**Kick-off: twin-station CNC router for solid wood boards**

Small furniture and parts makers cut solid wood by hand around knots and splits. They need a machine that looks at each board through a camera, places the parts in sound wood and routs them out. One operator must load one station while the other cuts, and a stop at one must not stop the other.

**Work**
- Boards up to 2.0 m x 650 mm, 10 to 45 mm thick, often warped or cracked; up to 1,500 N on each table.
- Side force at the cutter: 700 N.
- Rapid moves of at least 18 m/min along and across the board.
- Parts true within 0.3 mm. A knot of 5 mm must be seen.
- Boards are loaded by hand from the front, at 600 to 800 mm above the floor.

**Place**
- Floor space 8.5 x 4.0 m with everything that belongs to the machine; ceiling 2.7 m.
- No unit longer than 4.2 m may come through the customer's gate. Total mass below 7 t, on an ordinary, slightly uneven concrete floor.
- Fine dust and chips all day, one or two shifts.

**Connections at the customer's**
- 380 V three-phase, 30 kW; compressed air at 7 bar.
- Extraction through one 120 mm hose a station, 900 m³/h each.
- A vacuum pump with 38 mm hoses.

**Rules:** guarding to ISO 19085-3, electrical equipment to EN 60204-1.

**Business:** 40 machines a year, middle of the market. Cost matters, but not ahead of accuracy.

**Our means:** a general machine builder's shop with turning, milling, grinding, sheet-metal work, welding, sawing and coating. Suppliers offer castings, forgings, extrusions, mouldings, sheet plastics and the usual drive, air and control components.

---

## What the cutter and the board demand

A 12 mm cutter at 18,000 rpm and 7.5 kW has 4.0 N m, or 660 N at its edge. That agrees with the 700 N in the brief, so a 7.5 kW air-cooled spindle is right. Warped boards leak, so vacuum alone can't be trusted to hold them.

## Fitting two stations into 8.5 x 4 m

| Question | Chosen | Rejected, and why |
|---|---|---|
| What moves lengthwise | Gantry over a fixed table | Moving table: a 2.0 m board sweeps 4.0 m, which leaves 0.2 m of the 4.2 m unit for table ends, buffers and walls |
| How stations stand | End to end, 2 x 3.75 m | One behind the other: 2 x 1.98 m fills the depth, and the rear station can't be loaded from the front |
| Gantries | One a station | One shared gantry stops both stations at once |
| Bed | Welded hollow section | Mineral casting as a solid slab, 3.6 x 1.29 x 0.25 m at 2.4 t/m³: 5.6 t for two, leaving 1.4 t for the rest |

Each station has its own bed and its own enclosure on separate feet. A shallow base joins them in front.

The bed has two beams of 200 x 250 x 12 on legs 1,200 apart. Half of a moving mass estimated at 550 kg is 2.7 kN; at midspan it bends a beam by FL³/48EI = 0.005 mm.

## Holding a board that isn't flat

The table has four lengthwise vacuum zones, each 180 mm wide with its own valve, so a narrow board needn't leave the other zones sucking air. A porous MDF spoil board covers them. Its 720 mm raised face can be skimmed, while its screws sit 5 mm lower at the sides.

Two rollers ride with the gantry, about 143 mm either side of the cutter. Two cylinders pull each down with 2 x 633 = 1,266 N. With both on the board and a friction of 0.3, they resist 0.3 x 2,532 = 760 N. Near a board's end only one roller presses, giving 380 N, so a full 700 N would need the vacuum to supply the rest, which takes (700 - 380) / 0.3 = 1,070 N of suction. The vacuum switch sits below the porous spoil board and can't tell how firmly a warped board is held, so the controller always keeps the feed to what the pressing rollers hold alone, with a margin to be set by tests; cuts near a board's ends then take longer. The camera's image tells it which rollers are on the board. With the 12 mm cutter it slows the feed before the inverter reports 380 N x 6 mm = 2.3 N m with one roller, or 760 N x 6 mm = 4.6 N m with both. These limits are for a board that lies across the table's middle. On a narrow board beside it, a roller tilts until one end rests on its stop, 550 mm from the middle. At the edge of the cut face, 360 mm out, the board then gets only 550 / (550 + 360) = 60% of the pull, so for every board beside the middle the controller takes 60% of both limits, 1.4 and 2.7 N m. The machine can't be released until this feed control has its margin. The rollers stop 6 mm above the table and lift to 81 mm. Their yokes swivel on the piston rods, so a roller can tilt on a narrow board.

## Driving the three axes

| Axis | Travel | Drive | Rated force | Need |
|---|---|---|---|---|
| X | 2,320 | 9.55 N m, 10:1, 27 mm pinion radius | 9.55 x 10 x 0.9 / 0.027 = 3.18 kN | 700 N cutting; the rest accelerates 550 kg at 4.5 m/s², before friction and the motor's own inertia |
| Y | 750 | 7.16 N m, 10 mm screw lead | 7.16 x 2π x 0.9 / 0.01 = 4.05 kN | 700 N plus the head |
| Z | 200 | As Y, with brake | 4.05 kN | About 40 kg, 390 N, plus cutting |

A 25 mm screw for X would be about 2.5 m long and whirl near 670 rpm, but 20 m/min needs 2,000. A 40 mm screw of 20 mm lead, floating at one end, would whirl near 1,100 rpm and have to run at 1,000. Rack and pinion has no such limit. The Y screw has 915 mm of thread and stays well below whirling.

One X drive at the front is strong enough. With the cutter at the far end, 700 N acts 976 mm from the rack. Blocks 480 mm apart take that as 1.4 kN each, against a rating of 26.5 kN; even the drive's peak of 4.8 kN on that arm would give only 9.7 kN. The gantry's yaw at the cutter has still to be worked out.

The servo's threefold overload would put 9.55 kN on the pinion. The gearbox output is rated for 6.1 kN radially, the slope of the tooth flanks adds 6%, and the pinion sits near the shaft's end, so the drive's current is capped at 1.5 times rated, which leaves 1.5 x 3.18 x 1.06 = 5.1 kN. That acts about 60 mm out on a shaft 70 mm long; the gearbox maker must confirm it there, or the cap comes down. The Y and Z servos have the same cap: at threefold torque they would push 12 kN, and the bolts of their brackets hold about 10 kN by friction. Capped, they push 6.1 kN.

The cutter tip hangs 234 mm below the lower Z blocks, which are only 116 mm from the upper ones. At 700 N each lower block sees 700 x 350 / 116 / 2 = 1.06 kN. Strength is ample; stiffness at the tip must be measured.

## Seeing the board, clearing the chips

The camera looks down from a hood in the roof, 1.5 m above the table. A 20 MP sensor has about 5,500 pixels along its long side, so a 5 mm knot covers roughly 10 pixels. Even parked, the gantry covers one end of the table. The panel PC joins two images, one from each end of travel.

Chips leave through a brushed shoe, a 100 mm hose, a duct on the saddle and a 120 mm hose to the roof. At 900 m³/h the larger hose runs at 0.25 / 0.0113 = 22 m/s.

## Keeping hands away

The spindle needs up to 3 s to stop. A light curtain would have to stand 1.6 m/s x 3 s = 4.8 m away, but the cutter comes within 0.5 m of the front. So a roller door shuts each opening, and folding curtains close the rear. Both stay locked until the spindle stands still. Each station has its own safety relay.

A stop button wired to both relays would halt the other station too. So the emergency stop buttons at a station, one outside on the right jamb at 1,200 mm and one inside behind each jamb, act on its own relay alone and are marked so. Those on console and cabinet halt both stations.

## Making forty a year

Forty machines don't repay patterns or press tools for the large parts.

| Family | Material | Process and what it asks |
|---|---|---|
| Beds, tables, gantries, enclosure frames | Mild steel S235 | Sawn tube and laser-cut plate, welded; rail pads lose 0.4 mm in grinding after welding |
| Saddle plates and arms, Z plates, brackets of the screw drives, yokes | Aluminium 6061-T6 | Milled and bored; light where it moves |
| Covers, duct walls, cabinet and console shells | Steel DC01 | Laser-cut, bent or rolled, welded, powder-coated |
| Large cladding | Steel DC01, 2 mm | Flat panels with edges broken 0.3 mm |
| Vacuum plates, fences | Phenolic laminate | Routed; a stray cutter takes no harm |
| Spoil boards | MDF | Routed |
| End stops, dogs, axles | Steel C45 | Sawn or cut from bar, drilled where needed, oiled |
| Roller guide sleeves | Brass | Turned |

Rails, blocks, racks, gearboxes, screws, servos, spindles, cylinders, bellows, chains, roller doors and controls are bought.

## Cables that travel

An X chain behind the rear rail brings power, signals and air to the gantry. A Y chain in a tray above the beam takes them to the saddle. The spindle's lines cross to the Z slide in a free bow. One cabinet stands behind the machine. Its 24 V supply gives 40 A and is loaded to 38 A, which leaves little for additions. Door motors count at 7.5 A each, so their drivers, good for 15 A, must be limited as they start.

## Building and reaching it

1. Weld beds and gantries; grind their pads and block seats.
2. Fit table tops; set rails and racks against pressed-in pins.
3. Lower the gantry; fit X drive, rollers, Y axis, Z slide and spindle.
4. Fit covers, chains and bellows, then lower the enclosure over the bed.
5. Join the stations at the customer's with base, cabinet and console; wire, test and skim the tables.

Hand holes in the gantry's legs and end caps reach screws and cables. The brush is held by magnets and pulls off for a tool change. A rear hatch opens the space under the bed for sweeping.

## Check against the brief

| Target | Verdict |
|---|---|
| Board 2.0 m x 650 mm | Met: table 2,250 long, cut face 720 wide, all within reach |
| 10 to 45 mm thick | Met: rollers 6 to 81 mm, cutter flutes 52 mm |
| 1,500 N on a table | Met: about 0.04 mm at the end of the 565 mm overhang, and up to 0.07 mm more under the rollers |
| 700 N at the cutter | Met by drives and guides; the rollers alone hold less near a board's ends and on a narrow board beside the table's middle, so the controller lowers the feed there; holding to be tested |
| 18 m/min | Met: 20 m/min in X and Y |
| Parts within 0.3 mm | Missed as drawn: the X mesh alone has 0.3 mm of play. To be tested once that is set closer |
| 5 mm knot | To be tested |
| Independent stations | Met: a normal stop, or an emergency stop at a station's own buttons, halts that station alone; the emergency stops on console and cabinet halt both |
| Loading height | Met: 700 mm |
| 8.5 x 4.0 m, ceiling 2.7 m | Met: 7.50 x 3.50 m, 2.38 m high |
| Units up to 4.2 m | Met: 3.75 m |
| 7 t | Estimate 5.5 t, perhaps 6.3 t with every piece counted; to be weighed |
| Dust, uneven floor | Beds and enclosures stand on levelling feet; seals to be tested over two shifts |
| 380 V, 30 kW | Met by sum: with both stations cutting at full power, the spindles give 15 kW and the feeds at most 2 x 700 N x 0.33 m/s = 0.5 kW. At a guessed efficiency of 75%, and with 1 kW for the 24 V supply, the input is 15.5 / 0.75 + 1 = 22 kW. Everything at its rating, 25 kW at the shafts, would pass 30 kW, but the axes reach theirs only for moments, as they speed up. Input in normal work to be tested. All drives at rating draw 76 A, or 50 kVA; the customer must be asked if the supply is fused for it |
| Air, extraction, vacuum | Connections met; the tool release needs the full 7 bar, so it and the chip pick-up are to be tested |
| ISO 19085-3, EN 60204-1 | To be assessed, also whether the fabric curtains stop a thrown piece of cutter; if not, they need a stronger material |
| 40 a year | Processes suit it |
| Middle price | Not costed |

Weak spots still open:
- The brush ends 30 mm above the cutter tip, so a through cut in a thinner board leaves a gap. For 10 mm boards the bristles must grow from 80 to at least 100 mm.
- Z can travel 30 mm below the table face, but the spoil board is 20 mm thick. Only a software limit protects the vacuum plate: it works from the measured tool length, and stops the tip 5 mm above the plate. It has yet to be programmed and tried.
- The X mesh must be set closely on its slotted plate, since play there goes straight into the part. The drawn 0.3 mm must come down to a limit yet to be worked out.
- At lower speed the spindle's 6.4 N m makes 1,070 N at the cutter, more than the rollers hold. Only the feed control keeps the force down there.
- Lifting an enclosure off its bed takes over 4 m of height, so it can't be done under a 2.7 m ceiling. A way to change rails and racks through the openings must be found before release.

design.py (build123d, millimetres) builds the pieces and their assembly, and ends with product, the parts list, where each made piece names the folder of its shop programs. Its other words: bodies: what moves as one, the first standing still; joins: how the copies of a body hold; joints: a tree, each at 0 in the pose drawn; stops: copies that meet at the end of a range; couples: gears, screws, belts and cables; cables: drawn only; order: each copy with the way it comes from, and how far; show: about six seconds of the product at work; slings: cloth or cord fast to two bodies; carries: the load of its use; yearly: how many are made in a year; spec: the ratings, loads, sizes and flows of such a product; drives: what moves each axis; tools: tool points with their payload. Part 1 of 7:

FILE: design.py
"""Twin-station CNC router that nests and cuts parts from solid wood boards under a camera."""

import math
from collections import defaultdict
from itertools import accumulate

from build123d import *


# ================================================================ sizes
# x runs along the machine, y from its front face to the rear. Stations and gantries count x from their own middles, and heads count y from the spindle.

STATION = 3750  # length of one station; the two are shifted copies
SIDES = {"left": -1, "right": 1}
MID = 860  # middle of table and gantry, from the front face
GANTRY_X = {"left": 300, "right": 130}  # where each gantry stands in its station
HEAD_Y = 1000  # where the spindles stand
X_RANGE = (-1210, 1110)  # from buffer to buffer
Y_RANGE = (485, 1235)
Z_RANGE = (-100, 100)  # the cutter meets the table at -70
LIFT = 75  # stroke of the hold-down rollers
SHEET = 2  # cladding and covers
EDGE_BREAK = 0.3  # on the cut edges of cladding, doors and console

# Ratings
SERVO_TORQUE, OVERLOAD, EFFICIENCY = {"X": 9.55, "Y": 7.16, "Z": 7.16}, 1.5, 0.9  # N m at 2,000 rpm; the servo drives cap the current at OVERLOAD times rated
RAPID = {"X": 333, "Y": 333, "Z": 167, "lift": 100, "door": 600}  # mm a second
SPINDLE_TORQUE, SPINDLE_RPM, TOOL_KG = 6.4, 18000, 2
CYLINDER_PULL, BOARD_LOAD, CUTTING_FORCE = 633, 1500, 700  # N: one cylinder at 6 bar, the heaviest board, and the cutter at full power
DOOR_PULL = 300  # N, at the bar of a roller door

# ISO metric screws, class 8.8 or better: pitch, clearance hole, counterbore and its depth. Those on gantry and head are set with thread locker.
PITCH = {3: 0.5, 4: 0.7, 5: 0.8, 6: 1, 8: 1.25, 10: 1.5, 16: 2, 20: 2.5}
CLEAR = {3: 3.4, 4: 4.5, 5: 5.5, 6: 6.6, 8: 9, 10: 11}
CAP_HEAD = {3: (5.5, 2.5), 4: (7, 3), 5: (8.5, 4), 6: (10, 5), 8: (13, 6), 10: (16, 8), 16: (24, 14)}  # ISO 4762: head and key
BUTTON_HEAD = {5: (9.5, 3), 6: (10.5, 4), 8: (14, 5), 10: (17.5, 6)}  # ISO 7380
SCREW_SLOT = 9  # length of the slots that let a long piece meet M5 threads which lie far apart
SET_SCREW = 10  # length of the M8 set screws
WASHERS = {8: (8.4, 16, 1.6), 10: (10.5, 20, 2), 16: (17, 30, 3)}  # ISO 7089
SINK = {5: (10, 6), 6: (11, 7), 8: (15, 9), 10: (18, 11)}
DOWELS, DOWEL_PROUD, DOWEL_PRESS, REAM_STOCK = {5: 12, 8: 16}, 4.5, 0.01, 0.2  # ISO 2338, by diameter and length: datum pins in reamed holes
SHOULDER_SCREW = (10, 16, 13, 16, 7)  # ISO 7379 with M8: shoulder and its length, thread length, head and its height
LEAD_IN = 0.8  # chamfer at the mouth of each seat and on each shaft's end
PANEL_HOLE = 22.3  # 22 mm panel controls, IEC 60947-5-1

# Size 25 profile rail and its block
RAIL_W, RAIL_H, RAIL_WAIST, RAIL_PITCH, RAIL_END = 23, 22, 16.6, 60, 8
RAIL_HOLE, RAIL_HEAD, RAIL_SINK = 7, 11, 9
BLOCK_L, BLOCK_STEEL, BLOCK_W, BLOCK_TOP, BLOCK_GAP, BLOCK_HOLES, BLOCK_THREAD = 84, 58, 48, 40, 5.5, 35, 8
OVERRUN, RAIL_DOWEL_PITCH = 15, 360  # rail left under a block for the buffer's stroke; datum pins along one flank
RAIL_DOWEL, BLOCK_DOWEL = RAIL_W / 2 + 2.5, BLOCK_W / 2 + 2.5
GRIND = 0.4  # pads are shimmed level in a jig, welded and ground; the shop has no mill as long as a bed
PAD_W, X_PAD_PAST, Y_PAD_PAST = 50, 100, 5  # rail pads: width, and length past each end of the rail

# Ends of travel: a switch beside the way trips TRIP before the buffer is met
BUFFER_D, BUFFER_H, BUFFER_STUD = 25, 20, 18
END_STOP, END_STOP_SCREWS, LOW_STOP, X_STOP = 50, (13, 28), (34, 21), (60, 49)  # the last two: height of the stop, and of its buffer
DOG, DOG_SCREWS, Y_DOG_H, Z_DOG_H = (60, 25), 36, 46, 36
SWITCH_L, SWITCH_W, SWITCH_H, SWITCH_HOLES, SWITCH_GAP, TRIP = 36, 18, 17, (14, 27), 2.5, {"X": 15, "Y": 15, "Z": 5}
SWITCH_PAD = (40, 25, 25)

# Bed
BED_LENGTH, BED_END = 3600, 10
BED_BEAM = (200, 250, 12)  # width, height, wall
BED_BEAM_Y = (MID - 545, MID + 545)
X_RAIL_Y, X_RAIL_Z, X_BLOCKS = (MID - 520, MID + 520), 535, 480
X_PAD = 20 - GRIND
X_RAIL = X_RANGE[1] - X_RANGE[0] + X_BLOCKS + BLOCK_L + 2 * OVERRUN
X_RAIL_X = sum(X_RANGE) / 2
BED_TOP = X_RAIL_Z - X_PAD
BED_UNDER = BED_TOP - BED_BEAM[1]
CROSS, CROSS_TOP, CROSS_PITCH = (100, 200, 8), 490, 650
CROSS_LENGTH = BED_BEAM_Y[1] - BED_BEAM_Y[0] - BED_BEAM[0]
LEG, LEG_X, SOLE, SOLE_Z = (150, 150, 8), (-1200, 0, 1200), 20, 40
FOOT_D, FOOT_M, FOOT_STUD, FOOT_NUT = 100, 20, (26, 110), 10
GUARD, GUARD_Y, GUARD_ARM = (6, 50), (1333, 1628), (8, 70)  # chip guards along the rear rail; the rear bellows ride on them
BOSS_D, BOSS_L, BOSS_X, BOSS_Z = 30, 25, (-1150, -180, 790, 1760), 400
SKIRT_RAIL, SKIRT_RAIL_L, SKIRT_RAIL_Z = (50, 10), 2960, 65

# Table
TABLE_L, TABLE_W, TABLE_X, TABLE_TOP = 2250, 840, -225, 700
TABLE_BEAM, TABLE_END, TABLE_PLATE, VACUUM_PLATE, SPOIL = (100, 150, 5), 10, 15, 25, 20
FIELD_W, REBATE = 720, 5  # the face that the cutter skims; the strips beside it lie lower, and take the screws
TABLE_SCREWS = (430, 780, 6, 2)  # pitches and counts
ZONES, GROOVE_W, GROOVE_DEEP, GROOVE_PITCH, GROOVE_COUNT = 4, 12, 12, (150, 70), (15, 3)  # lengthwise vacuum zones, and the grid of each
PORT_D, PORT_WALL, PORT_L = 32, 3, 60  # one a zone
ZONE_VALVES, ZONE_VALVES_Z, ZONE_VALVES_SCREWS, ZONE_NOZZLE = (640, 110, 90), 390, 660, 30  # on the cross member beside the ports
EDGE_STRIP_H, EDGE_SCREWS, EDGE_SCREWS_Z = 38, (250, 9), 672  # strips that seal the table's long edges
STOP, STOP_PROUD, STOP_Y, STOP_SCREWS_Z = (35, 40, 140), 5, 300, (585, 620)
FENCE = (10, 135)  # between the stops and the table's end
SETTER_AT, SETTER_D, SETTER_T = (-24, 50), 40, 8  # tool length setter, from the table's end and its screws

# Vacuum valve, G1 1/4
VALVE_X, VALVE_Y, VALVE_Z = 1500, 230, 211
VALVE_L, VALVE_AF, VALVE_THREAD, VALVE_PITCH, VALVE_DEEP, VALVE_BORE = 86, 49, 41.91, 2.309, 18, 32
VALVE_BALL, VALVE_SQUARE, TAIL, TAIL_D = 45, 7, (26, 10, 40), 38  # hose tails: thread, hexagon and barb
VALVE_STEM, VALVE_NECK, VALVE_REACH, VALVE_HOLE, VALVE_BRACKET = 10, 54, 115, 34, (10, 185)

# Bellows: front edge, rear edge, lower edge, top
FRONT_BELLOWS, REAR_BELLOWS = (225, 405, 518, 625), (1315, 1640, 566, 655)
BELLOWS_PLATE = 4  # closes the rear bellows at each end of the foot
X_BELLOWS = {"Front": FRONT_BELLOWS, "Rear": REAR_BELLOWS}
X_PLEATS, X_PLEAT_DEPTH, Y_PLEAT_DEPTH, PLEAT_FRAME, FABRIC = 64, 25, 16, 3, 1.5
Y_BELLOWS = ((-30, 850), (-30, 1175), (53, 1258), (200, 1258))
Y_PLEATS = {"Front": (38, Y_PLEAT_DEPTH), "Rear": (20, 25)}  # count and depth: behind the saddle there is room for few, so they are deeper

# Gantry
FOOT_W, FOOT_FRONT, FOOT_INNER, FOOT_LOW, FOOT_TOP = 650, 130, 410, 530, 838
FOOT_PLATE = 24
DECK = X_RAIL_Z + BLOCK_TOP + FOOT_PLATE
FOOT_BAR, FOOT_SCREWS_X, FOOT_SCREWS_Z, LID_W = 20, (-275, 0, 275), 550, 604
FOOT_SIDE_Y = 248  # the housing's left wall ends here, before the roller's yoke
BEAM, BEAM_X, BEAM_Z = (300, 250, 10), 175, 970
BEAM_LEFT, BEAM_RIGHT, BEAM_UNDER, BEAM_TOP = BEAM_X - BEAM[0] / 2, BEAM_X + BEAM[0] / 2, BEAM_Z - BEAM[1] / 2, BEAM_Z + BEAM[1] / 2
UPRIGHT, END_CAP = 5, 12
BEAM_FRONT = FOOT_FRONT + UPRIGHT + END_CAP
BEAM_L = 2 * (MID - BEAM_FRONT)
LEG_Y, LEG_H = FOOT_INNER - BEAM[1] / 2, BEAM_UNDER - DECK
CABLE_HOLE, LEG_HOLE_Y, BEAM_HOLE_X, DRIVER_HOLE = 50, 205, 120, 14  # ways for cables and for the key to the block screws
OIL_WAY, OIL_WAY_Y, LEG_EARTH_X = 12, 305, 60
LEG_HAND_HOLE, LEG_COVER, LEG_COVER_SCREWS, CAP_HAND_HOLE, CAP_HAND_HOLE_AT = 120, (146, 170, 8), 124, 130, (150, 985)  # to the block screws and the cables
UPRIGHT_LEFT, UPRIGHT_KNEE, UPRIGHT_TOP, UPRIGHT_TAB = -30, 1181, 1451, 370
UPRIGHT_SCREWS = ((110, 907), (273, 907), (110, 1080), (273, 1080), (312, 1264), (357, 1419))
POST = (40, 120, 4)
TRAY_X, TRAY_Z, TRAY_LOW_WALL, TRAY_SHEET = (290, 400), (1301, 1445), 75, 3
TRAY_HOLE, TRAY_HOLE_Y = (80, 120), 740  # the Y chain's cables come up through this
STRAP, STRAP_X, STRAP_Z, STRAP_KNEE = 6, (400, 470), (1310, 1900), 65
STRAP_SCREWS, STRAP_SLOTS, STRAP_SLOT_W = ((386, 1335), (386, 1405)), ((1410, 1595), (1690, 1860)), 18
HOSE_BAR_D, HOSE_BAR_Z = 35, 1780
CAP_D, CAP_TOP = 170, 965  # cap over the X motor

# X drive: servo, planetary gearbox 10:1, pinion and rack
MODULE, PINION_TEETH, PINION_W, PINION_HUB, BACKLASH = 2, 27, 26, (50, 20), 0.2
PINION_R = MODULE * PINION_TEETH / 2
DRIVE_X, DRIVE_Y, GEAR_RATIO = -169, 232, 10
RACK, RACK_TEETH, RACK_SCREW_PITCH, RACK_SCREW_Y = 24, 398, 125, 14
RACK_L, RACK_X, RACK_Y = RACK_TEETH * math.pi * MODULE, X_RAIL_X + DRIVE_X, DRIVE_Y + PINION_R
RACK_PAD, RACK_PAD_Y = (35, 30 - GRIND), 16.5
RACK_Z = BED_TOP + RACK_PAD[1]
PINION_GUARD, GUARD_GAP = (90, 66, 34), 3
DRIVE_PLATE, DRIVE_SCREWS, DRIVE_SLOT, PINION_HOLE = (180, 140, 20), (150, 100), 17, 72
GEARBOX_D, GEARBOX_L, GEARBOX_PILOT, GEARBOX_PCD, GEARBOX_SHAFT, GEARBOX_KEY = 120, 120, 90, 108, 32, 10
GEARBOX_NOSE, GEARBOX_OUT = 17, 70  # lengths of pilot and shaft
GEARBOX_HUB, GEARBOX_STAGE, GEARBOX_CLAMP_Z = 48, 55, 104
GEARBOX_Z = DECK + DRIVE_PLATE[2]

# Servo motors with the 130 flange
SERVO, SERVO_CORNER, SERVO_FLANGE, SERVO_PILOT, SERVO_PCD, SERVO_SHAFT, SERVO_SHAFT_L = 130, 165, 12, 110, 145, 22, 45
SERVO_L = {"X": 188, "Y": 168, "Z": 202}
SERVO_PLUGS, SERVO_PLUG_D, SERVO_PLUG_L, SERVO_ROTOR = (58, 84), 23, 30, (60, 120)

# Ball screws 25 x 10 and the bracket that Y and Z share, from the screw's shoulder toward the motor
SCREW_D, LEAD, JOURNAL, JOURNAL_L, JOURNAL_THREAD, DRIVE_END, DRIVE_END_L, TAIL_L = 25, 10, 20, 53, 17, 17, 25, 16
NUT_D, NUT_L, NUT_FLANGE, NUT_FLANGE_T, NUT_FLAT, NUT_PCD = 40, 85, 62, 12, 48, 51
NUT_ANGLES = (45, 90, 135, 225, 270, 315)
PAIR_D, PAIR_W, PAIR_RING, SPACER_L, LOCK_NUT = 47, 28, 28.6, 10, (32, 12)  # two 7204, back to back
BALL_D, BALL_W, BALL_RING = 42, 12, 27  # 6004
BRACKET_L, BRACKET_AXIS, BRACKET_ROOM, BRACKET_NECK, BRACKET_GRIP = 135, 66, 70, (40, 8), 60
BRACKET_BOLTS = [(y, z) for y in (-52, 52) for z in (15, 70)]
BRACKET_DOWELS = [(-SERVO / 2 - 2.5, z) for z in (15, 120)]
COUPLING_D, COUPLING_Z, COUPLING_SCREWS, KEY_HOLE = 55, (55, 121), (66, 110), 12
CLAMP_Y, CLAMP_SEAT = 17.5, 6  # clamping screws of the hubs: off the axis, and from the slit to the head
COVER, COVER_T, COVER_HOLE, COVER_SCREWS, NIP = 70, 8, 38, 52, 0.2  # the bearings stand NIP proud, so the cover clamps them
NUT_BRACKET_T, NUT_BRACKET_SCREWS = 60, 36

# Y axis
Y_PAD, Y_RAIL_Z, Y_BLOCKS = 15 - GRIND, (BEAM_Z - 75, BEAM_Z + 75), 254
Y_RAIL = Y_RANGE[1] - Y_RANGE[0] + Y_BLOCKS + BLOCK_L + 2 * OVERRUN
Y_RAIL_X = BEAM_LEFT - Y_PAD
SEAT, SEAT_W = 12 - GRIND, 148  # pads under the motor bracket and the tail block
Y_SCREW_X, Y_SCREW_Z, Y_SHOULDER, Y_THREAD = 140, BEAM_TOP + SEAT + BRACKET_AXIS, 1195, 915
Y_NUT, Y_NUT_BRACKET_W, Y_NUT_BELOW = -150, 80, 35
TAIL_T, TAIL_ABOVE = 20, 34
Y_DOG_AT, Y_REACH = (40, 948), (Y_RANGE[1] - Y_RANGE[0] + DOG[0]) / 2

# Saddle
SADDLE_T, SADDLE_Y, SADDLE_Z = 30, (-170, 260), (847, 1290)
SADDLE_FACE = Y_RAIL_X - BLOCK_TOP - SADDLE_T
ARM_T, ARM_END, ARM_SCREWS_Y = 20, 200, (-130, -10, 110, 220)
ARM_TOP = SADDLE_Z[1] + ARM_T
CHEEK, CHEEK_LEFT, CHEEK_SCREWS_Z, CHEEK_ARM_X = 10, -125, (900, 1100, 1250), 150
CHEEK_NOTCH = (-78, 975)  # passes the X motor's cap

# Z axis
Z_RAIL_Y, Z_BLOCKS_Z = (-95, 95), (1004, 1120)
Z_RAIL = Z_RANGE[1] - Z_RANGE[0] + Z_BLOCKS_Z[1] - Z_BLOCKS_Z[0] + BLOCK_L + 2 * OVERRUN
Z_RAIL_Z = (sum(Z_BLOCKS_Z) + sum(Z_RANGE)) / 2
Z_DOG_AT, Z_REACH = (18, 1080), (Z_RANGE[1] - Z_RANGE[0] + DOG[0]) / 2
Z_PLATE_T, Z_PLATE_W, Z_PLATE_Z, Z_PLATE_TAB = 20, 250, (885, 1196), 152
Z_PLATE_FACE = SADDLE_FACE - BLOCK_TOP - Z_PLATE_T
Z_SCREW_X, Z_SCREW_Y, Z_SHOULDER, Z_THREAD = SADDLE_FACE - BRACKET_AXIS, 195, 1146, 325
Z_NUT_Z, Z_NUT_GRIP, Z_NUT_SCREWS_Y, Z_NUT_Y = 945, 38, (95, 140), (80, 162, 232)
SPINDLE_KEY_Z = 1105  # holes through the saddle, to which Z brings each pair of the spindle's screws

# The spindle's lines span from a post on the saddle to a mast on the Z plate, in a bow that takes up the stroke
SPAN_T, SPAN_Y, SPAN_Z, SPAN_BOW = 4, (-124, -76), 1402, 65
MAST_X, POST_FOOT_X, SPAN_SCREWS_Y = (-210, -165), (174, 206, 245), (-112, -88)

# Electrospindle with ISO 30 taper, from its nose upward
SPINDLE, SPINDLE_CHAMFER, SPINDLE_L, SPINDLE_BODY, SPINDLE_FAN = 143, 28, 454.5, (38, 259.5), 380
SPINDLE_NOSE = ((100, 20), (110, 25), (133, 38))  # diameter, and the height where it ends
SPINDLE_SHAFT, SPINDLE_ROTOR, SPINDLE_BOX, SPINDLE_PCD = 50, 70, (48, 72, 100, 265), 122
SPINDLE_GLANDS, GLAND_H = {"air": (-11, 25, 14), "release": (11, 25, 14), "spindle": (0, 0, 26), "signal": (0, -25, 18)}, 20  # on its terminal box: place and diameter
T_SLOT_Y, T_MOUTH, T_WIDE, T_LIP, T_DEEP, T_NUTS_Z = (-40, 40), 10.2, 17, 9, 17, (1015, 1075, 1135)
KEYWAY, KEY_DOWELS_Z, LEDGE_DOWEL_Y = (8, 5), (960, 1140), 25  # two pins in its keyway square the spindle, and a third carries it
RELEASE_BUTTON, RELEASE_Z = (22, 4), 118
SPINDLE_X, NOSE_Z = Z_PLATE_FACE - SPINDLE / 2, 895
TAPER_D, TAPER_L, GAUGE, HOLDER_L = 31.75, 48.4, 8, 62
CUTTER_D, CUTTER_L, CUTTER_OUT, FLUTES = 12, 100, 55, 52
TIP_Z = NOSE_Z - GAUGE - HOLDER_L - CUTTER_OUT

# Head cover and dust extraction
HOOD_SHEET, HOOD_TOP, HOOD_SCREWS_Z, HOOD_FLANGE_Y, HOOD_CHEEK_X = 1.5, 1473, (1000, 1230), -152, -100
HOOD_FRONT, HOOD_LEFT, HOOD_CHAMFER, HOOD_WAIST, HOOD_NOTCH = -135, -320, 60, -204, (25, 1100)
HOOD_LID_X, HOOD_LID_REAR, HOOD_LID_LIP, FAN_HOLE, LID_NOTCH_X = (-272, 64), 125, 50, 130, 20
LID_BAY_X, LID_BAY = -155, 38  # the notch widens at 45 degrees over the bow of the spindle's lines
SHOE_X, SHOE_W, SHOE_H, SHOE_MOUTH, SHOE_PORT_X = (-450, -122), 144, 40, 134, -390
SHOE_TOP = NOSE_Z + SPINDLE_NOSE[1][1]
SHOE_NECK_X, SHOE_NECK_Z = (-302, -264), 985  # the shoe steps up, to pass over a lifted roller
BRUSH_H, BRUSH_PINS, BRUSH_PIN, ELBOW_R, ELBOW_NECK = 80, ((-44, -62), (44, 62)), 5, 60, 38
MAGNET, MAGNET_PITCH = (10, 3), 116  # in the corners of the brush's flange
HOSE, RISER, SPIGOT_L, ROOF_SPIGOT_L = 100, 120, 50, 100  # bores of the dust hoses, and the lengths of their spigots
HOSE_WALL, HOSE_RIB, HOSE_RIB_PITCH = 1, 3, 24
CUFF, CUFF_STOP, CUFF_SOCKET, CUFF_WALL, BAND = 35, 4, 34, 3, (12, 0.8)  # hose cuffs and their clamps
DUCT_Y = (-270, -140)
DUCT_ROOF = ((-210, 1310), (-210, 1425), (80, 1425), (195, 1540), (350, 1540), (350, 1478))
DUCT_FLOOR = ((-208, 1310), (-160, 1310), (-120, 1350), (88, 1350), (216, 1478), (348, 1478))
DUCT_INLET_Z, DUCT_OUTLET_X, DUCT_MID = 1368, 283, sum(DUCT_Y) / 2
SHOE_HOSE_WAY, SHOE_HOSE_BENDS = ((-365, DUCT_MID, DUCT_INLET_Z), (-420, -235, 1190), (SHOE_PORT_X, -225, SHOE_NECK_Z + ELBOW_R)), (95, 220, 85)
RISER_OVER, RISER_TURN, RISER_SAG, RISER_BEND = 1863, (640, 100), (225, 1565), 140  # the slack: over the hose bar and back, then down behind the head
DUCT_FOOT, DUCT_FOOT_X, DUCT_FOOT_SCREWS = (6, 55, 100), (-35, 100), ((-20, -102), (85, -102))

# Hold-down rollers
ROLLER_D, ROLLER_TUBE, ROLLER_L, ROLLER_X = 60, (50, 4), 1060, (-335, -48)
HUB_L, HUB_SPIGOT, HUB_BORE, AXLE_D, SLEEVE_D = 20, 15, 37, 30, 35
ROLLER_BEARING_D, ROLLER_BEARING_W, ROLLER_BEARING_PITCH, ROLLER_BALL = 42, 7, 36, 3  # 61806
GUIDE_T, GUIDE_Y, GUIDE_LEFT, GUIDE_SLOT = 10, 306, -365, 35.4
GUIDE_EAR, GUIDE_DIP = (-440, -240, 875), (-80, 812)  # the rear guide's ear, and its dip under the Z screw
CYLINDER, CYLINDER_L, CYLINDER_HOLES, CYLINDER_Y, ROD_D, ROD_OUT, PORT_END = 54.5, 45 + LIFT, 38, 270, 12, 7, 8.2  # ISO 21287, bore 40
CYLINDER_SINK = (9, 10)  # for the heads of its through screws
YOKE, YOKE_X, YOKE_TOP, YOKE_REACH, YOKE_LEG = 30, (-24, 13, 58), 22, 42, 65
YOKE_HOLE, YOKE_FLOAT, SWIVEL = 13, 0.7, (10.5, 21, 6.3)  # spherical washers, DIN 6319, let a roller tilt on a narrow board
FOLLOWER, FOLLOWER_DOWN, FOLLOWER_SPACER = (10, 35, 11), 50, (10.5, 18, 20)  # a 6300 in the slot under the axle keeps the yoke upright
YOKE_Z, THINNEST = DECK + CYLINDER_L + ROD_OUT + WASHERS[8][2], 6  # the rollers come down to THINNEST above the table
AXLE_Z, AXLE_L = TABLE_TOP + THINNEST + ROLLER_D / 2, 2 * (MID - CYLINDER_Y) + YOKE
SLEEVE_L = (AXLE_L - ROLLER_L) / 2 - YOKE
FITTING_L = 16  # push-in fittings for 8 mm tube
SLIP, PRESS = 0.1, 0.02  # play of a sleeve or yoke on its shaft; interference of a bearing ring that turns under its load

# On the rear foot: width, height and depth, the middle, and the screws' pitch
VALVES, VALVES_AT, VALVES_SCREWS = (80, 60, 70), (-210, 770), 96
PUMP, PUMP_AT, PUMP_SCREWS = (70, 150, 90), (-112, 705), 170
JUNCTION, JUNCTION_AT, JUNCTION_SCREWS = (110, 120, 55), (232, 722), 140
HEAD_JUNCTION_AT = (20, 30)  # a second box, on the saddle's arm

# Cable chains: link height, width and pitch; moving end, loop, fixed end
X_CHAIN, X_CHAIN_Y, X_CHAIN_Z, X_CHAIN_R = (50, 110, 60), 1730, (893, 600), 118
X_CHAIN_START, X_CHAIN_LOOP, X_CHAIN_END = 265, 1025, 240  # the loop's place with the gantry at 0
Y_CHAIN, Y_CHAIN_R, Y_CHAIN_START, Y_CHAIN_LOOP, Y_CHAIN_END = (34, 96, 40), 120, 0, 1220, 880
Y_CHAIN_X, Y_CHAIN_LOW = sum(TRAY_X) / 2, TRAY_Z[0] + TRAY_SHEET + Y_CHAIN[0] / 2
CHAIN_PLATE, CHAIN_END_PLATE, CHAIN_PIN = 1.5, 6, 6
TROUGH, TROUGH_X, TROUGH_BRACKETS, TROUGH_BRACKET = (140, 40, 5), (180, 1720), (380, 1550), 8
BED_EARTH, POST_EARTH_Z = (50, -160), 300  # earthing screws in a trough bracket and a rear post
TROUGH_Z = X_CHAIN_Z[1] - X_CHAIN[0] / 2 - TROUGH[2]
X_TOW, X_TOW_X, Y_TOW, Y_TOW_X, Y_TOW_W = 4, (80, 325), 6, (140, 200), 60  # brackets that tow the chains

# Enclosure
DEPTH, HEIGHT, TUBE = 1980, 2115, (60, 60, 5)
FRAME_X, POST_X = STATION / 2 - SHEET, STATION / 2 - SHEET - TUBE[0] / 2
SILL, OPENING_X, OPENING_Z = 485, (-1420, 1580), (545, 1695)
EAVES = HEIGHT - TUBE[1]
SILL_LOW, SILL_SCREWS_Z, TAB = 360, 422, (50, 15, 95)
PANEL_X, PANEL_Y, PANEL_Z, PANEL_SCREWS_Z = (642, 3748), 188, (20, 420), 42
PANEL_SCREWS_X = [805 + 917 * k for k in range(4)]  # from the middle of the machine
END_POST_Y, PLINTH = 1430, 15
FLOOR_PLATE, FLOOR_PLATE_Z, ANCHOR = (100, 10), 25, (13, 52)  # each takes a levelling foot, and beside it a floor anchor
POST_FOOT_D, POST_FOOT_M, POST_FOOT_STUD, POST_FOOT_NUT = 50, 16, (12, 75), 8
POST_Z = FLOOR_PLATE_Z + FLOOR_PLATE[1]
STIFFENER, STIFFENER_Y, STIFFENER_Z, POST_SCREWS_Z = (40, 40, 2), 1680, 1390, (1055, 1490)  # inside the outer end walls, and on the rear posts
CURTAIN_X, CURTAIN_Z, CURTAIN_PLEATS, CURTAIN_DEPTH, STILE, CURTAIN_JAMB = 1650, (547, 1575), 30, 40, 110, 20
CURTAIN_SCREWS_Z = (-400, 0, 400)
CURTAIN_OPEN, STILE_DEEP, STILE_ROLLER, STILE_BOSS = 1300, 57, 30, (12, 7.5)
HEADER_Z, LIP, LIP_LAP = 1637, (5, 80), 20  # a lip inside and the rear panel outside make a channel above and below the curtains
VALANCE_X, VALANCE_PLEATS, VALANCE_BAR = (-1400, 1750), 60, 20  # pleated strip above the curtains
CATCH, CATCH_Z, CATCH_SEAT, CATCH_SCREWS = (70, 32, 50), 1587, 16, (54, 16)  # guard lock: its screws' pitch, and their height over its middle
STRIKER_T, STRIKER_END, STRIKER_Z, STRIKER_SCREWS = 4, 95, (1520, 1574, 1590), ((48, 1530), (82, 1530))
REAR_SCREWS_X, REAR_HOLE = (-1700, -570, 570, 1700), (1525, 150, 120)
HATCH, HATCH_LAP = ((-520, 520), (100, 470)), 70  # for sweeping chips from under the bed
ROOF_PANEL, ROOF_SCREWS_X, OUTLET_AT, OUTLET_Z = 1250, (-500, 0, 500), (330, 1400), HEIGHT - CUFF - 3
LIGHT, LIGHT_Y = (1310, 60, 40), (420, 1150)
# A roller door behind the fascia and jambs shuts each opening while its station cuts
SHUTTER_BAR, SHUTTER_Z, SHUTTER_BOX, SHUTTER_BOX_Z = (20, 60), (520, 1700), 140, 1912  # its bottom bar, and that bar's lower edge when shut and open
SHUTTER_GUIDE, SHUTTER_SLOT, SHUTTER_SCREWS, SHUTTER_WALL = 36, 18, (500, 3), 8
STOP_BOX, STOP_BOX_Z, STOP_BOX_SCREWS = (44, 60, 45), 1200, 80  # behind each jamb
LAMP_PLATE, LAMP_AT, LAMP_PITCH, LAMP_RISE = (178, 156), (1719, 1543), 92, 13
STOP_AT, STOP_PLATE = (LAMP_AT[0], STOP_BOX_Z), 90  # the stop button outside the door, and the diameter of its yellow plate
CAMERA_HOOD, CAMERA_CHAMFER, CAMERA_FLANGE, CAMERA_HOLE = (590, 450, 261), 80, 30, 300
CAMERA, CAMERA_Z, CAMERA_BRACKET, CAMERA_HOLES = (44, 29, 60), 150, (3, 60, 50), 24

# Centre base
BASE_W, BASE_SHEET, DOOR, DOOR_X, DOOR_LAP = 1280, 3, (530, 448), 340, 15
LATCH, LATCH_X, LATCH_DOWN, LATCH_HOLE, LATCH_BAR = (28, 46, 3), 163, 33, 10.4, (18, 6)
CONDUIT_D, CONDUIT_BEND, CONDUIT_HOLE, CONDUIT_Z = 32, 130, (100, 95), 85
CONDUIT_WAY = ((0, 60, CONDUIT_Z), (-10, -100, CONDUIT_Z + 10), (-255, -350, CONDUIT_Z), (-260, -810, 62))
AIR_UNIT, AIR_UNIT_AT, AIR_UNIT_SCREWS = (130, 50, 75), (340, 260), 150
DOOR_HOOK = (10, 25, 16, 10)  # thickness, root, depth and finger
SEAL_W, SEAL_T, SEAL_GAP, SEAL_INSET = 8, 3, 2, 3  # foam strip round each door, and the gap that squeezes it
SERVICE_SHEET, SERVICE_WAY, SERVICE_WAY_AT = 5, 80, (130, 115)
SERVICE_SCREWS_Z, SERVICE_SLOT = (58, 112), 19  # on the inner stub posts
GROMMET = 3  # wall and lips of the rubber rings that line the cable holes

# Console
CONSOLE_X, CONSOLE_FRONT, CONSOLE_R = 110, -1110, 20
CONSOLE_BASE, CONSOLE_SOLE, CONSOLE_FEET = (500, 600, 80), 10, (410, 500)
RUBBER_FOOT = (50, 20)
COLUMN, COLUMN_Y, CONSOLE_INLET = (200, 150, 4), -788, (-810, 62)
DESK, DESK_FRONT, DESK_TOP, DESK_FLOOR = (560, 390, 80), -1090, 1053, 3
HOUSING, HOUSING_FRONT, STUD_D, STUD_INSET = (560, 368, 150), -860, 16, 14
SCREEN, SCREEN_AT, BEZEL, PC, PC_SCREWS = (424, 269), (-35, 1246), (470, 320, 6), (436, 284, 60), (400, 304)
BUTTON_X, BUTTON_Z, BUTTON_STRIP = 240, (1379, 1308, 1237, 1166), (62, 286)
COLLAR, MUSHROOM, CONTROL_THREAD, CONTROL_BARREL, CONTACTS_DEEP, LAMP_DEEP = (30, 10), 40, 22, 14, 44, 42
CONSOLE_WAY, CONSOLE_WAY_Y = 70, COLUMN_Y + 10  # cable holes through desk and housing
MAT, KEYBOARD, KEYBOARD_X, MOUSE, MOUSE_X = (560, 220, 6), (430, 140, 18), -45, (60, 105, 30), 222

# Electrical cabinet behind the machine
CABINET, CABINET_Y, CABINET_FLOOR, CABINET_FEET = (1240, 360, 980), DEPTH + 20, 8, (1140, 310)
CABINET_DOOR, CABINET_DOOR_X, CABINET_FAN = (580, 940), 305, (200, 140)
RACK_PLATE, RACK_PLATE_Z, RACK_PLATE_BOSSES = (500, 700, 5), 570, (460, 660)
# On each mounting plate: width, height and depth of a device, and its places
DEVICES = {"Servo drive": ((82, 180, 180), ((-200, 200), (-108, 200), (-16, 200))), "Inverter": ((140, 250, 190), ((130, 185),)),
           "Contactor": ((56, 90, 100), ((-205, -70),)), "Braking resistor": ((40, 160, 60), ((225, 150),)),
           "Servo breaker": ((54, 90, 75), ((-146, -70),)), "Inverter breaker": ((54, 90, 75), ((-89, -70),)),
           "Safety relay": ((45, 110, 120), ((105, -70),)), "Standstill monitor": ((30, 110, 120), ((150, -70),)), "Earth bar": ((30, 90, 30), ((150, -260),)),
           "Door driver": ((45, 110, 120), ((205, -70),)),
           "Main breaker": ((90, 110, 90), ((-150, -250),)), "Supply breaker": ((54, 90, 75), ((-40, -250),)),
           "Power supply": ((110, 110, 125), ((-150, -250),)), "Motion controller": ((170, 110, 70), ((20, -250),))}
SHARED = {"Main breaker": "right", "Supply breaker": "right", "Power supply": "left", "Motion controller": "left"}  # one serves both stations, from this plate
DEVICE_EAR, DEVICE_FOOT, TERMINAL = 10, 4, 10
MAINS_GLAND, MAINS_D, MAINS_Z = 50, 30, 330
CABINET_STOP = (325, 900)  # a stop button in each side: from the back, and from the floor
MAIN_SWITCH, MAIN_SWITCH_Z, SWITCH_HANDLE = (70, 80, 75), 560, 64
BOARD, BOARD_AT, BOARD_HOLES, BOARD_STANDOFF = (120, 80, 1.6), (0, -70), (55, 70, 3, 2), 8
BOARD_LOADS = {"Lights": -43, "Brake": -28, "Valve 1": -13, "Valve 2": 13, "Ready lamp": 28, "Run lamp": 43}  # their terminals along the lower edge
BOARD_PLUGS = {"Supply": (-28, 33), "Inputs": (28, 33), **{load: (x, -33) for load, x in BOARD_LOADS.items()}}

LEFT, RIGHT, FRONT, REAR, DOWN, UP = (-1, 0, 0), (1, 0, 0), (0, -1, 0), (0, 1, 0), (0, 0, -1), (0, 0, 1)
LOW, HIGH = (Align.CENTER, Align.CENTER, Align.MIN), (Align.CENTER, Align.CENTER, Align.MAX)


# ================================================================ features that many pieces share

def facing(point, way):
    return Location(Plane(origin=point, z_dir=way))


def frame(point, x_way, z_way):
    return Location(Plane(origin=point, x_dir=x_way, z_dir=z_way))


def about(size, middle=0):
    return middle - size / 2, middle + size / 2


def row(pitch, count):
    return [pitch * (k - (count - 1) / 2) for k in range(count)]


def grid(a, b, count_a=2, count_b=2):
    return [(u, v) for u in row(a, count_a) for v in row(b, count_b)]


def ring(d, angles=(45, 135, 225, 315)):
    return [(d / 2 * math.cos(math.radians(a)), d / 2 * math.sin(math.radians(a))) for a in angles]


def mirrored(y):
    """The same place on the gantry's other side."""
    return 2 * MID - y


def block(x, y, z, mode=Mode.ADD):
    with Locations((min(x), min(y), min(z))):
        Box(*(abs(b - a) for a, b in (x, y, z)), align=(Align.MIN,) * 3, mode=mode)


def disc(d, z0, z1, mode=Mode.ADD):
    with Locations((0, 0, z0)):
        Cylinder(d / 2, z1 - z0, align=LOW, mode=mode)


def stud(points, way, d, length):
    with Locations(*[facing(p, way) for p in points]):
        Cylinder(d / 2, length, align=LOW)


def drill(points, way, d, depth):
    """Holes in a face that looks toward way."""
    with Locations(*[facing(p, way) for p in points]):
        Cylinder(d / 2, depth, align=HIGH, mode=Mode.SUBTRACT)


def seat(point, way, d, depth):
    """A bore that takes a bearing, pilot or shaft, with its lead-in."""
    drill([point], way, d, depth)
    with Locations(facing(point, way)):
        Cone(d / 2, d / 2 + LEAD_IN, LEAD_IN, align=HIGH, mode=Mode.SUBTRACT)


def tap(points, way, m, depth):
    """Blind threads, drilled three pitches deeper."""
    drill(points, way, m, depth)
    drill(points, way, round(m - PITCH[m] + 0.001, 1), depth + 3 * PITCH[m])


def sink(points, way, m, thickness, deep=None):
    """Counterbored holes for socket cap screws."""
    drill(points, way, CLEAR[m], thickness)
    drill(points, way, SINK[m][0], deep or SINK[m][1])


def ream(points, way, through=None, d=5):
    """Holes that dowels are pressed into: through that thickness, or blind and drilled deeper than they are reamed."""
    depth = through or DOWELS[d] - DOWEL_PROUD + 0.5
    drill(points, way, d - DOWEL_PRESS, depth)
    if not through:
        drill(points, way, d - REAM_STOCK, depth + 2)


def outline(plane, points, radius=0):
    with BuildSketch(plane) as sketch:
        Polygon(*points, align=None)
        if radius:
            fillet(sketch.vertices(), radius)
    return sketch.sketch


def hexagon(plane, across_flats):
    with BuildSketch(plane) as sketch:
        RegularPolygon(across_flats / 2, 6, major_radius=False)
    return sketch.sketch


def rounded(plane, w, h, radius, at=(0, 0)):
    with BuildSketch(plane) as sketch:
        with Locations(at):
            RectangleRounded(w, h, radius)
    return sketch.sketch


def slots(plane, middles, length, width, angle=0):
    with BuildSketch(plane) as sketch:
        with Locations(*middles):
            SlotOverall(length, width, rotation=angle)
    return sketch.sketch


def hollow_section(plane, w, h, wall):
    """Cold-formed tube, EN 10219."""
    with BuildSketch(plane) as sketch:
        RectangleRounded(w, h, 2 * wall)
        RectangleRounded(w - 2 * wall, h - 2 * wall, wall, mode=Mode.SUBTRACT)
    return sketch.sketch


def flat_sheet(face, thickness):
    """A flat panel whose cut edges are broken on both faces."""
    with BuildPart() as sheet:
        extrude(face, amount=thickness)
        chamfer([edge for side in sheet.faces().sort_by(SortBy.AREA)[-2:] for edge in side.edges()], EDGE_BREAK)
    return sheet.part


def beside(points, distance):
    """The line that runs that far to the left of a polyline."""
    corners = [Vector(p) for p in points]
    ways = [(b - a).normalized() for a, b in zip(corners, corners[1:])]
    lefts = [Vector(-w.Y, w.X) for w in (ways[0], *ways, ways[-1])]
    return [tuple(p + (a + b) * (distance / (1 + a.dot(b))))[:2] for p, a, b in zip(corners, lefts, lefts[1:])]


def folded(plane, points, t):
    """Section of a folded sheet: one face runs through the points, the metal lies to their left, and the inner radius is t."""
    other = beside(points, t)
    turns_left = [(Vector(b) - Vector(a)).cross(Vector(c) - Vector(b)).Z > 0 for a, b, c in zip(points, points[1:], points[2:])]
    with BuildSketch(plane) as sketch:
        with BuildLine():
            FilletPolyline(*points, radius=[2 * t if left else t for left in turns_left])
            FilletPolyline(*other, radius=[t if left else 2 * t for left in turns_left])
            Line(points[0], other[0])
            Line(points[-1], other[-1])
        make_face()
    return sketch.sketch


def pan(w, h, deep, t, open_top=False):
    """A sheet on z = 0 with its edges folded up; the edge at +y may stay flat."""
    x, y, bend = w / 2, h / 2, 2 * t
    top = y if open_top else y - bend
    with BuildPart() as sheet:
        extrude(folded(Plane.XZ.offset(y - bend), [(-x, deep), (-x, 0), (x, 0), (x, deep)], t), amount=bend - y - top)
        extrude(folded(Plane.YZ, [(-y, deep), (-y, 0), (y, 0)] + ([] if open_top else [(y, deep)]), t), amount=x - bend, both=True)
    return sheet.part


def rail_holes(length):
    return row(RAIL_PITCH, int((length - 2 * RAIL_END) // RAIL_PITCH) + 1)


def rail_dowels(length):
    return row(RAIL_DOWEL_PITCH, int((length - 2 * RAIL_END) // RAIL_DOWEL_PITCH) + 1)


def stop_places(line, reach):
    """Both end stops of a way along the line's x axis, whose buffers are met that far from its middle."""
    return [line * Rot(0, 0, 180 * (end < 0)) * Pos(reach + BUFFER_H, 0, 0) for end in (-1, 1)]


def switch_places(line, reach, half_width):
    """The switches beside that way, which look at what passes that far from its middle. half_width: its sign gives the side."""
    side = math.copysign(1, half_width)
    return [line * Pos(end * reach, half_width + side * SWITCH_GAP, 0) * Rot(0, 0, side * 90) for end in (-1, 1)]


def spots_of(places, spots, origin=(0, 0, 0)):
    return [(place * Pos(u, v, 0)).position - Vector(origin) for place in places for u, v in spots]


def threads(points, way, m, depth, pitch=None, male=False):
    """Threads of a bought unit, from a face that looks toward way."""
    return [{"male": male, "d": m, "pitch": pitch or PITCH[m], "from": list(p), "to": list(Vector(p) - Vector(way) * depth)} for p in points]


# ================================================================ bed and table

def make_bed_beam():
    with BuildPart() as beam:
        extrude(hollow_section(Plane.YZ, *BED_BEAM), amount=BED_LENGTH / 2, both=True)
    return beam.part


def make_cross_member():
    with BuildPart() as member:
        extrude(hollow_section(Plane.XZ, *CROSS), amount=CROSS_LENGTH / 2, both=True)
        drill([(-CROSS[0] / 2, y, ZONE_VALVES_Z - CROSS_TOP + CROSS[1] / 2) for y in row(ZONE_VALVES_SCREWS, 2)], LEFT, 5, CROSS[2])
    return member.part


def make_bed_leg():
    with BuildPart() as leg:
        extrude(hollow_section(Plane.XY, *LEG), amount=BED_UNDER - SOLE_Z - SOLE)
    return leg.part


def make_sole_plate():
    with BuildPart() as plate:
        extrude(rounded(Plane.XY, LEG[0], LEG[1], LEG[2]), amount=SOLE)
        drill([(0, 0, SOLE)], UP, FOOT_M, SOLE)
    return plate.part


def make_bed_end():
    """Closes both beams, and carries the fixed ends of the bellows."""
    front, rear = BED_BEAM_Y[0] - BED_BEAM[0] / 2, BED_BEAM_Y[1] + BED_BEAM[0] / 2
    points = [(front, BED_UNDER), (rear, BED_UNDER), (REAR_BELLOWS[1], BED_TOP), (REAR_BELLOWS[1], REAR_BELLOWS[3]), (REAR_BELLOWS[0], REAR_BELLOWS[3]),
              (REAR_BELLOWS[0], BED_TOP), (FRONT_BELLOWS[1], BED_TOP), (FRONT_BELLOWS[1], FRONT_BELLOWS[3]), (front, FRONT_BELLOWS[3])]
    with BuildPart() as plate:
        extrude(outline(Plane.YZ, [(y - MID, z - BED_TOP) for y, z in points], 6), amount=BED_END / 2, both=True)
    return plate.part


STOP_HOLES = [(END_STOP_SCREWS[0], y) for y in row(END_STOP_SCREWS[1], 2)]
SWITCH_SCREWS, DOG_HOLES = [(x, 0) for x in SWITCH_HOLES], [(x, 0) for x in row(DOG_SCREWS, 2)]
X_REACH = (X_RANGE[1] - X_RANGE[0] + FOOT_W) / 2
X_SWITCHES = switch_places(Pos(X_RAIL_X, X_RAIL_Y[1], BED_TOP + SWITCH_PAD[2]), (X_RANGE[1] - X_RANGE[0] + X_BLOCKS + BLOCK_STEEL) / 2 - TRIP["X"], BLOCK_W / 2)


def end_stop(height, buffer):
    """Its face at x = 0 carries the buffer."""
    with BuildPart() as stop:
        block((0, END_STOP), about(END_STOP), (0, height))
        sink([(x, y, height) for x, y in STOP_HOLES], UP, 8, height)
        tap([(0, 0, buffer)], LEFT, 6, BUFFER_STUD + 2)
    return stop.part


def make_x_end_stop():
    """Stands on the rail's pad, and meets the gantry's foot plate."""
    return end_stop(*X_STOP)


def make_end_stop():
    """Stands between the rails of Y or Z, and meets their dog."""
    return end_stop(*LOW_STOP)


def dog(height):
    """Passes the limit switches, and meets the buffers."""
    with BuildPart() as bar:
        Box(*DOG, height, align=LOW)
        sink([(x, y, height) for x, y in DOG_HOLES], UP, 8, height)
    return bar.part


def make_y_dog():
    return dog(Y_DOG_H)


def make_z_dog():
    return dog(Z_DOG_H)


def make_switch_pad():
    """Lifts an X switch to the side of the blocks. Its top is z = 0."""
    length, w, h = SWITCH_PAD
    with BuildPart() as pad:
        block((0, length), about(w), (-h, 0))
        tap([(x, y, 0) for x, y in SWITCH_SCREWS], UP, 4, 10)
    return pad.part


def rail_pad(rail, past, thickness):
    """Flat bar under a rail. Its top is z = 0."""
    with BuildPart() as pad:
        Box(rail + 2 * past, PAD_W, thickness, align=HIGH)
        drill([(x, 0, 0) for x in rail_holes(rail)], UP, 6, thickness)
        ream([(x, RAIL_DOWEL, 0) for x in rail_dowels(rail)], UP, thickness)
    return pad.part


def make_x_rail_pad():
    with BuildPart() as pad:
        add(rail_pad(X_RAIL, X_PAD_PAST, X_PAD))
        drill(spots_of(stop_places(Location(), X_REACH), STOP_HOLES), UP, 8, X_PAD)
    return pad.part


RACK_HOLES = row(RACK_SCREW_PITCH, int(RACK_L // RACK_SCREW_PITCH))
RACK_BACK = RACK - MODULE
RACK_DOWELS = [(x, RACK_BACK + 2.5) for x in rail_dowels(RACK_L)]


def make_rack_pad():
    """Its origin is under the rack's pitch line."""
    with BuildPart() as pad:
        block(about(round(RACK_L)), about(RACK_PAD[0], RACK_PAD_Y), (-RACK_PAD[1], 0))
        tap([(x, RACK_SCREW_Y, 0) for x in RACK_HOLES], UP, 6, 16)
        ream([(x, y, 0) for x, y in RACK_DOWELS], UP, RACK_PAD[1])
    return pad.part


def make_chip_guard():
    with BuildPart() as guard:
        Box(BED_LENGTH, *GUARD, align=LOW)
    return guard.part


def make_guard_arm():
    """Carries the outer chip guard. Its origin is on the rear beam's back, level with its top."""
    (t, h), reach, corner = GUARD_ARM, GUARD_Y[1] + GUARD[0] - BED_BEAM_Y[1] - BED_BEAM[0] / 2, -2 * BED_BEAM[2]
    with BuildPart() as arm:
        extrude(outline(Plane.YZ, [(0, corner - h), (reach, corner), (reach, 0), (reach - 25, 0), (reach - 50, corner), (0, corner)], 2), amount=t / 2, both=True)
    return arm.part


def make_skirt_rail():
    """Angle along the legs, for the foot of the lower panel. Its heel is the x axis."""
    leg, wall = SKIRT_RAIL
    with BuildPart() as rail:
        extrude(outline(Plane.YZ, [(0, 0), (leg, 0), (leg, wall), (wall, wall), (wall, leg), (0, leg)]), amount=SKIRT_RAIL_L / 2, both=True)
        drill([(x, SKIRT_RAIL_Z - PANEL_SCREWS_Z, 0) for x in row(PANEL_SCREWS_X[1] - PANEL_SCREWS_X[0], 4)], DOWN, 10, wall)
    return rail.part


def make_panel_boss():
    with BuildPart() as boss:
        disc(BOSS_D, 0, BOSS_L)
        drill([(0, 0, BOSS_L)], UP, 8, BOSS_L)
    return boss.part


def make_valve_bracket():
    t, w = VALVE_BRACKET
    with BuildPart() as bracket:
        extrude(outline(Plane.YZ, [(-30, -35), (30, -35), (w - 30, BED_UNDER - VALVE_Z - 15), (w - 30, BED_UNDER - VALVE_Z), (-30, BED_UNDER - VALVE_Z)], 3), amount=t)
        drill([(0, 0, 0)], LEFT, 42.5, t)
    return bracket.part


def make_trough_bracket():
    """Its origin is on the rear beam's back, level with the trough's underside."""
    top = TROUGH_Z
    near, far = (y - BED_BEAM_Y[1] - BED_BEAM[0] / 2 for y in about(TROUGH[0], X_CHAIN_Y))
    with BuildPart() as bracket:
        extrude(outline(Plane.YZ, [(0, CROSS_TOP - CROSS[1] - top), (far, -60), (far, 0), (near, 0), (near, CROSS_TOP - top), (0, CROSS_TOP - top)], 4), amount=TROUGH_BRACKET / 2, both=True)
        drill([(TROUGH_BRACKET / 2, *BED_EARTH)], RIGHT, 5, TROUGH_BRACKET)
    return bracket.part


def chain_holes(size):
    """Where a chain's end link is screwed down: along it from the end, and across."""
    return [(size[2] / 4, side * size[1] / 4) for side in (-1, 1)]


def make_chain_trough():
    w, h, wall = TROUGH
    with BuildPart() as trough:
        extrude(outline(Plane.YZ, [(-w / 2, 0), (w / 2, 0), (w / 2, h), (w / 2 - wall, h), (w / 2 - wall, wall), (wall - w / 2, wall), (wall - w / 2, h), (-w / 2, h)]), amount=TROUGH_X[1] - TROUGH_X[0])
        drill([(X_CHAIN_END - TROUGH_X[0] + x, y, wall) for x, y in chain_holes(X_CHAIN)], UP, CLEAR[5], wall)
    return trough.part


def make_table_beam():
    with BuildPart() as beam:
        extrude(hollow_section(Plane.YZ, *TABLE_BEAM), amount=TABLE_L / 2 - TABLE_END, both=True)
    return beam.part


def make_table_end():
    with BuildPart() as plate:
        extrude(rounded(Plane.YZ, TABLE_W, TABLE_BEAM[1], 3, (0, TABLE_BEAM[1] / 2)), amount=TABLE_END / 2, both=True)
        drill([(TABLE_END / 2, y, z - CROSS_TOP) for y in (-STOP_Y, STOP_Y) for z in STOP_SCREWS_Z], RIGHT, 8, TABLE_END)
    return plate.part


ZONES_Y = row(FIELD_W / ZONES, ZONES)
GROOVES_X, GROOVES_Y = (row(pitch, count) for pitch, count in zip(GROOVE_PITCH, GROOVE_COUNT))


def make_table_plate():
    with BuildPart() as plate:
        extrude(rounded(Plane.XY, TABLE_L, TABLE_W, 3), amount=TABLE_PLATE)
        drill([(x, y, TABLE_PLATE) for x, y in grid(*TABLE_SCREWS)], UP, 8, TABLE_PLATE)
        drill([(0, y, TABLE_PLATE) for y in ZONES_Y], UP, PORT_D - 2 * PORT_WALL, TABLE_PLATE)
    return plate.part


def make_vacuum_port():
    with BuildPart() as port:
        disc(PORT_D, -PORT_L, 0)
        disc(PORT_D - 2 * PORT_WALL, -PORT_L, 0, Mode.SUBTRACT)
    return port.part

def make_vacuum_plate():
    """Each zone's grid of grooves spreads the vacuum of its own port under the porous spoil board."""
    top = Plane.XY.offset(VACUUM_PLATE)
    with BuildPart() as plate:
        extrude(rounded(Plane.XY, TABLE_L, TABLE_W, 3), amount=VACUUM_PLATE)
        extrude(slots(top, [(0, zone + y) for zone in ZONES_Y for y in GROOVES_Y], 2 * GROOVES_X[-1] + GROOVE_W, GROOVE_W), amount=-GROOVE_DEEP, mode=Mode.SUBTRACT)
        extrude(slots(top, [(x, zone) for zone in ZONES_Y for x in GROOVES_X], 2 * GROOVES_Y[-1] + GROOVE_W, GROOVE_W, 90), amount=-GROOVE_DEEP, mode=Mode.SUBTRACT)
        drill([(x, y, VACUUM_PLATE) for x, y in grid(*TABLE_SCREWS)], UP, CLEAR[8], VACUUM_PLATE)
        drill([(0, y, VACUUM_PLATE) for y in ZONES_Y], UP, PORT_D - 2 * PORT_WALL, VACUUM_PLATE)
        for way in (FRONT, REAR):
            tap([(x, way[1] * TABLE_W / 2, EDGE_SCREWS_Z - TABLE_TOP + SPOIL + VACUUM_PLATE) for x in row(*EDGE_SCREWS)], way, 5, 12)
    return plate.part


def make_spoil_board():
    with BuildPart() as board:
        extrude(rounded(Plane.XY, TABLE_L, TABLE_W, 3), amount=SPOIL)
        for side in (-1, 1):
            block(about(TABLE_L), (side * FIELD_W / 2, side * TABLE_W / 2), (SPOIL - REBATE, SPOIL), Mode.SUBTRACT)
        sink([(x, y, SPOIL - REBATE) for x, y in grid(*TABLE_SCREWS)], UP, 8, SPOIL)
    return board.part


def make_edge_strip():
    """Its back is y = 0, and the table's top is z = 0."""
    with BuildPart() as strip:
        add(flat_sheet(rounded(Plane.XZ, TABLE_L - 6, EDGE_STRIP_H, 1, (0, -REBATE - EDGE_STRIP_H / 2)), SHEET))
        extrude(slots(Plane.XZ, [(x, EDGE_SCREWS_Z - TABLE_TOP) for x in row(*EDGE_SCREWS)], SCREW_SLOT, CLEAR[5]), amount=SHEET, mode=Mode.SUBTRACT)
    return strip.part


def make_board_fence():
    """A board of any width is laid against it; a cutter that strays takes no harm. Its origin is on the table's upper edge."""
    t, h = FENCE
    with BuildPart() as fence:
        extrude(rounded(Plane.YZ, FIELD_W, h, 3, (0, STOP_PROUD - h / 2)), amount=t)
        drill([(t, y, z - TABLE_TOP) for y in (-STOP_Y, STOP_Y) for z in STOP_SCREWS_Z], RIGHT, CLEAR[8], t)
    return fence.part


def make_board_stop():
    """Two of these back the fence. Its origin is level with the table's top."""
    with BuildPart() as stop:
        extrude(rounded(Plane.YZ, STOP[1], STOP[2], 4, (0, STOP_PROUD - STOP[2] / 2)), amount=STOP[0])
        sink([(STOP[0], 0, z - TABLE_TOP) for z in STOP_SCREWS_Z], RIGHT, 8, STOP[0])
    return stop.part


# ================================================================ gantry

X_BLOCK_SCREWS = [(x + u, v) for x in row(X_BLOCKS, 2) for u, v in grid(BLOCK_HOLES, BLOCK_HOLES)]
CYLINDER_X = [x + YOKE_REACH for x in ROLLER_X]


FOOT_DOWELS = [(x, BLOCK_DOWEL) for x in row(X_BLOCKS, 2)]


def foot_plate(side):
    """Lies on two blocks; the rail runs under its x axis, and its top is z = 0. side: -1 for the front foot, 1 for the rear."""
    outer, inner = (side * (X_RAIL_Y[0] - y) for y in (FOOT_FRONT + SHEET, FOOT_INNER))
    with BuildPart() as plate:
        extrude(rounded(Plane.XY, FOOT_W, abs(outer - inner), 3, (0, (outer + inner) / 2)), amount=-FOOT_PLATE)
        drill([(x, y, 0) for x, y in X_BLOCK_SCREWS], UP, CLEAR[6], FOOT_PLATE)
        drill([(DRIVE_X, side * (X_RAIL_Y[0] - DRIVE_Y), 0)], UP, PINION_HOLE, FOOT_PLATE)  # for the pinion in front, and for oil lines at the rear
        drill([(x + u, side * (X_RAIL_Y[0] - CYLINDER_Y) + v, 0) for x in CYLINDER_X for u, v in grid(CYLINDER_HOLES, CYLINDER_HOLES)], UP, 5, FOOT_PLATE)
    return plate.part


def make_foot_plate():
    """Carries the X drive; its dowels square the gantry to the front rail."""
    with BuildPart() as plate:
        add(foot_plate(-1))
        drill([(BEAM_HOLE_X, OIL_WAY_Y - X_RAIL_Y[0], 0)], UP, OIL_WAY, FOOT_PLATE)
        drill([(DRIVE_X + u, DRIVE_Y - X_RAIL_Y[0] + v, 0) for u, v in grid(*DRIVE_SCREWS)], UP, 10, FOOT_PLATE)
        ream([(x, y, 0) for x, y in FOOT_DOWELS], UP, FOOT_PLATE)
    return plate.part


def make_rear_foot_plate():
    return foot_plate(1)


def make_bellows_plate():
    """The rail runs under its origin, which is level with the foot plate's top; a notch lets the buffer through."""
    (front, rear, low, top), notch = REAR_BELLOWS, BUFFER_D / 2 + 6
    points = [(front - X_RAIL_Y[1], low), (-notch, low), (-notch, DECK + 3), (notch, DECK + 3), (notch, low), (rear - X_RAIL_Y[1], low), (rear - X_RAIL_Y[1], top), (front - X_RAIL_Y[1], top)]
    with BuildPart() as plate:
        extrude(outline(Plane.YZ, [(y, z - DECK) for y, z in points], 2), amount=BELLOWS_PLATE / 2, both=True)
    return plate.part


def make_foot_bar():
    with BuildPart() as bar:
        block(about(LID_W), (0, FOOT_BAR), (0, DECK - FOOT_PLATE - FOOT_LOW))
        drill([(x, 0, FOOT_SCREWS_Z - FOOT_LOW) for x in FOOT_SCREWS_X], FRONT, 10, FOOT_BAR)
    return bar.part


def make_pinion_guard():
    """Hangs under the front foot plate, and is open toward the rack."""
    with BuildPart() as guard:
        add(pan(*PINION_GUARD, SHEET, open_top=True))
    return guard.part


LEG_COVER_HOLES = grid(LEG_COVER_SCREWS, LEG_COVER_SCREWS)


def make_gantry_leg():
    """Turned over, it serves the rear foot."""
    w, d, wall = BEAM
    with BuildPart() as leg:
        extrude(hollow_section(Plane.XY, *BEAM), amount=LEG_H / 2, both=True)
        drill([(-w / 2, LEG_HOLE_Y - LEG_Y, 0)], LEFT, CABLE_HOLE, wall)
        drill([(BEAM_HOLE_X - BEAM_X, -d / 2, 0)], FRONT, CABLE_HOLE, wall)
        drill([(JUNCTION_AT[0] - BEAM_X, -d / 2, 0)], FRONT, LEG_HAND_HOLE, wall)
        drill([(JUNCTION_AT[0] - BEAM_X + x, -d / 2, z) for x, z in LEG_COVER_HOLES] + [(LEG_EARTH_X - BEAM_X, -d / 2, 0)], FRONT, 5, wall)
    return leg.part
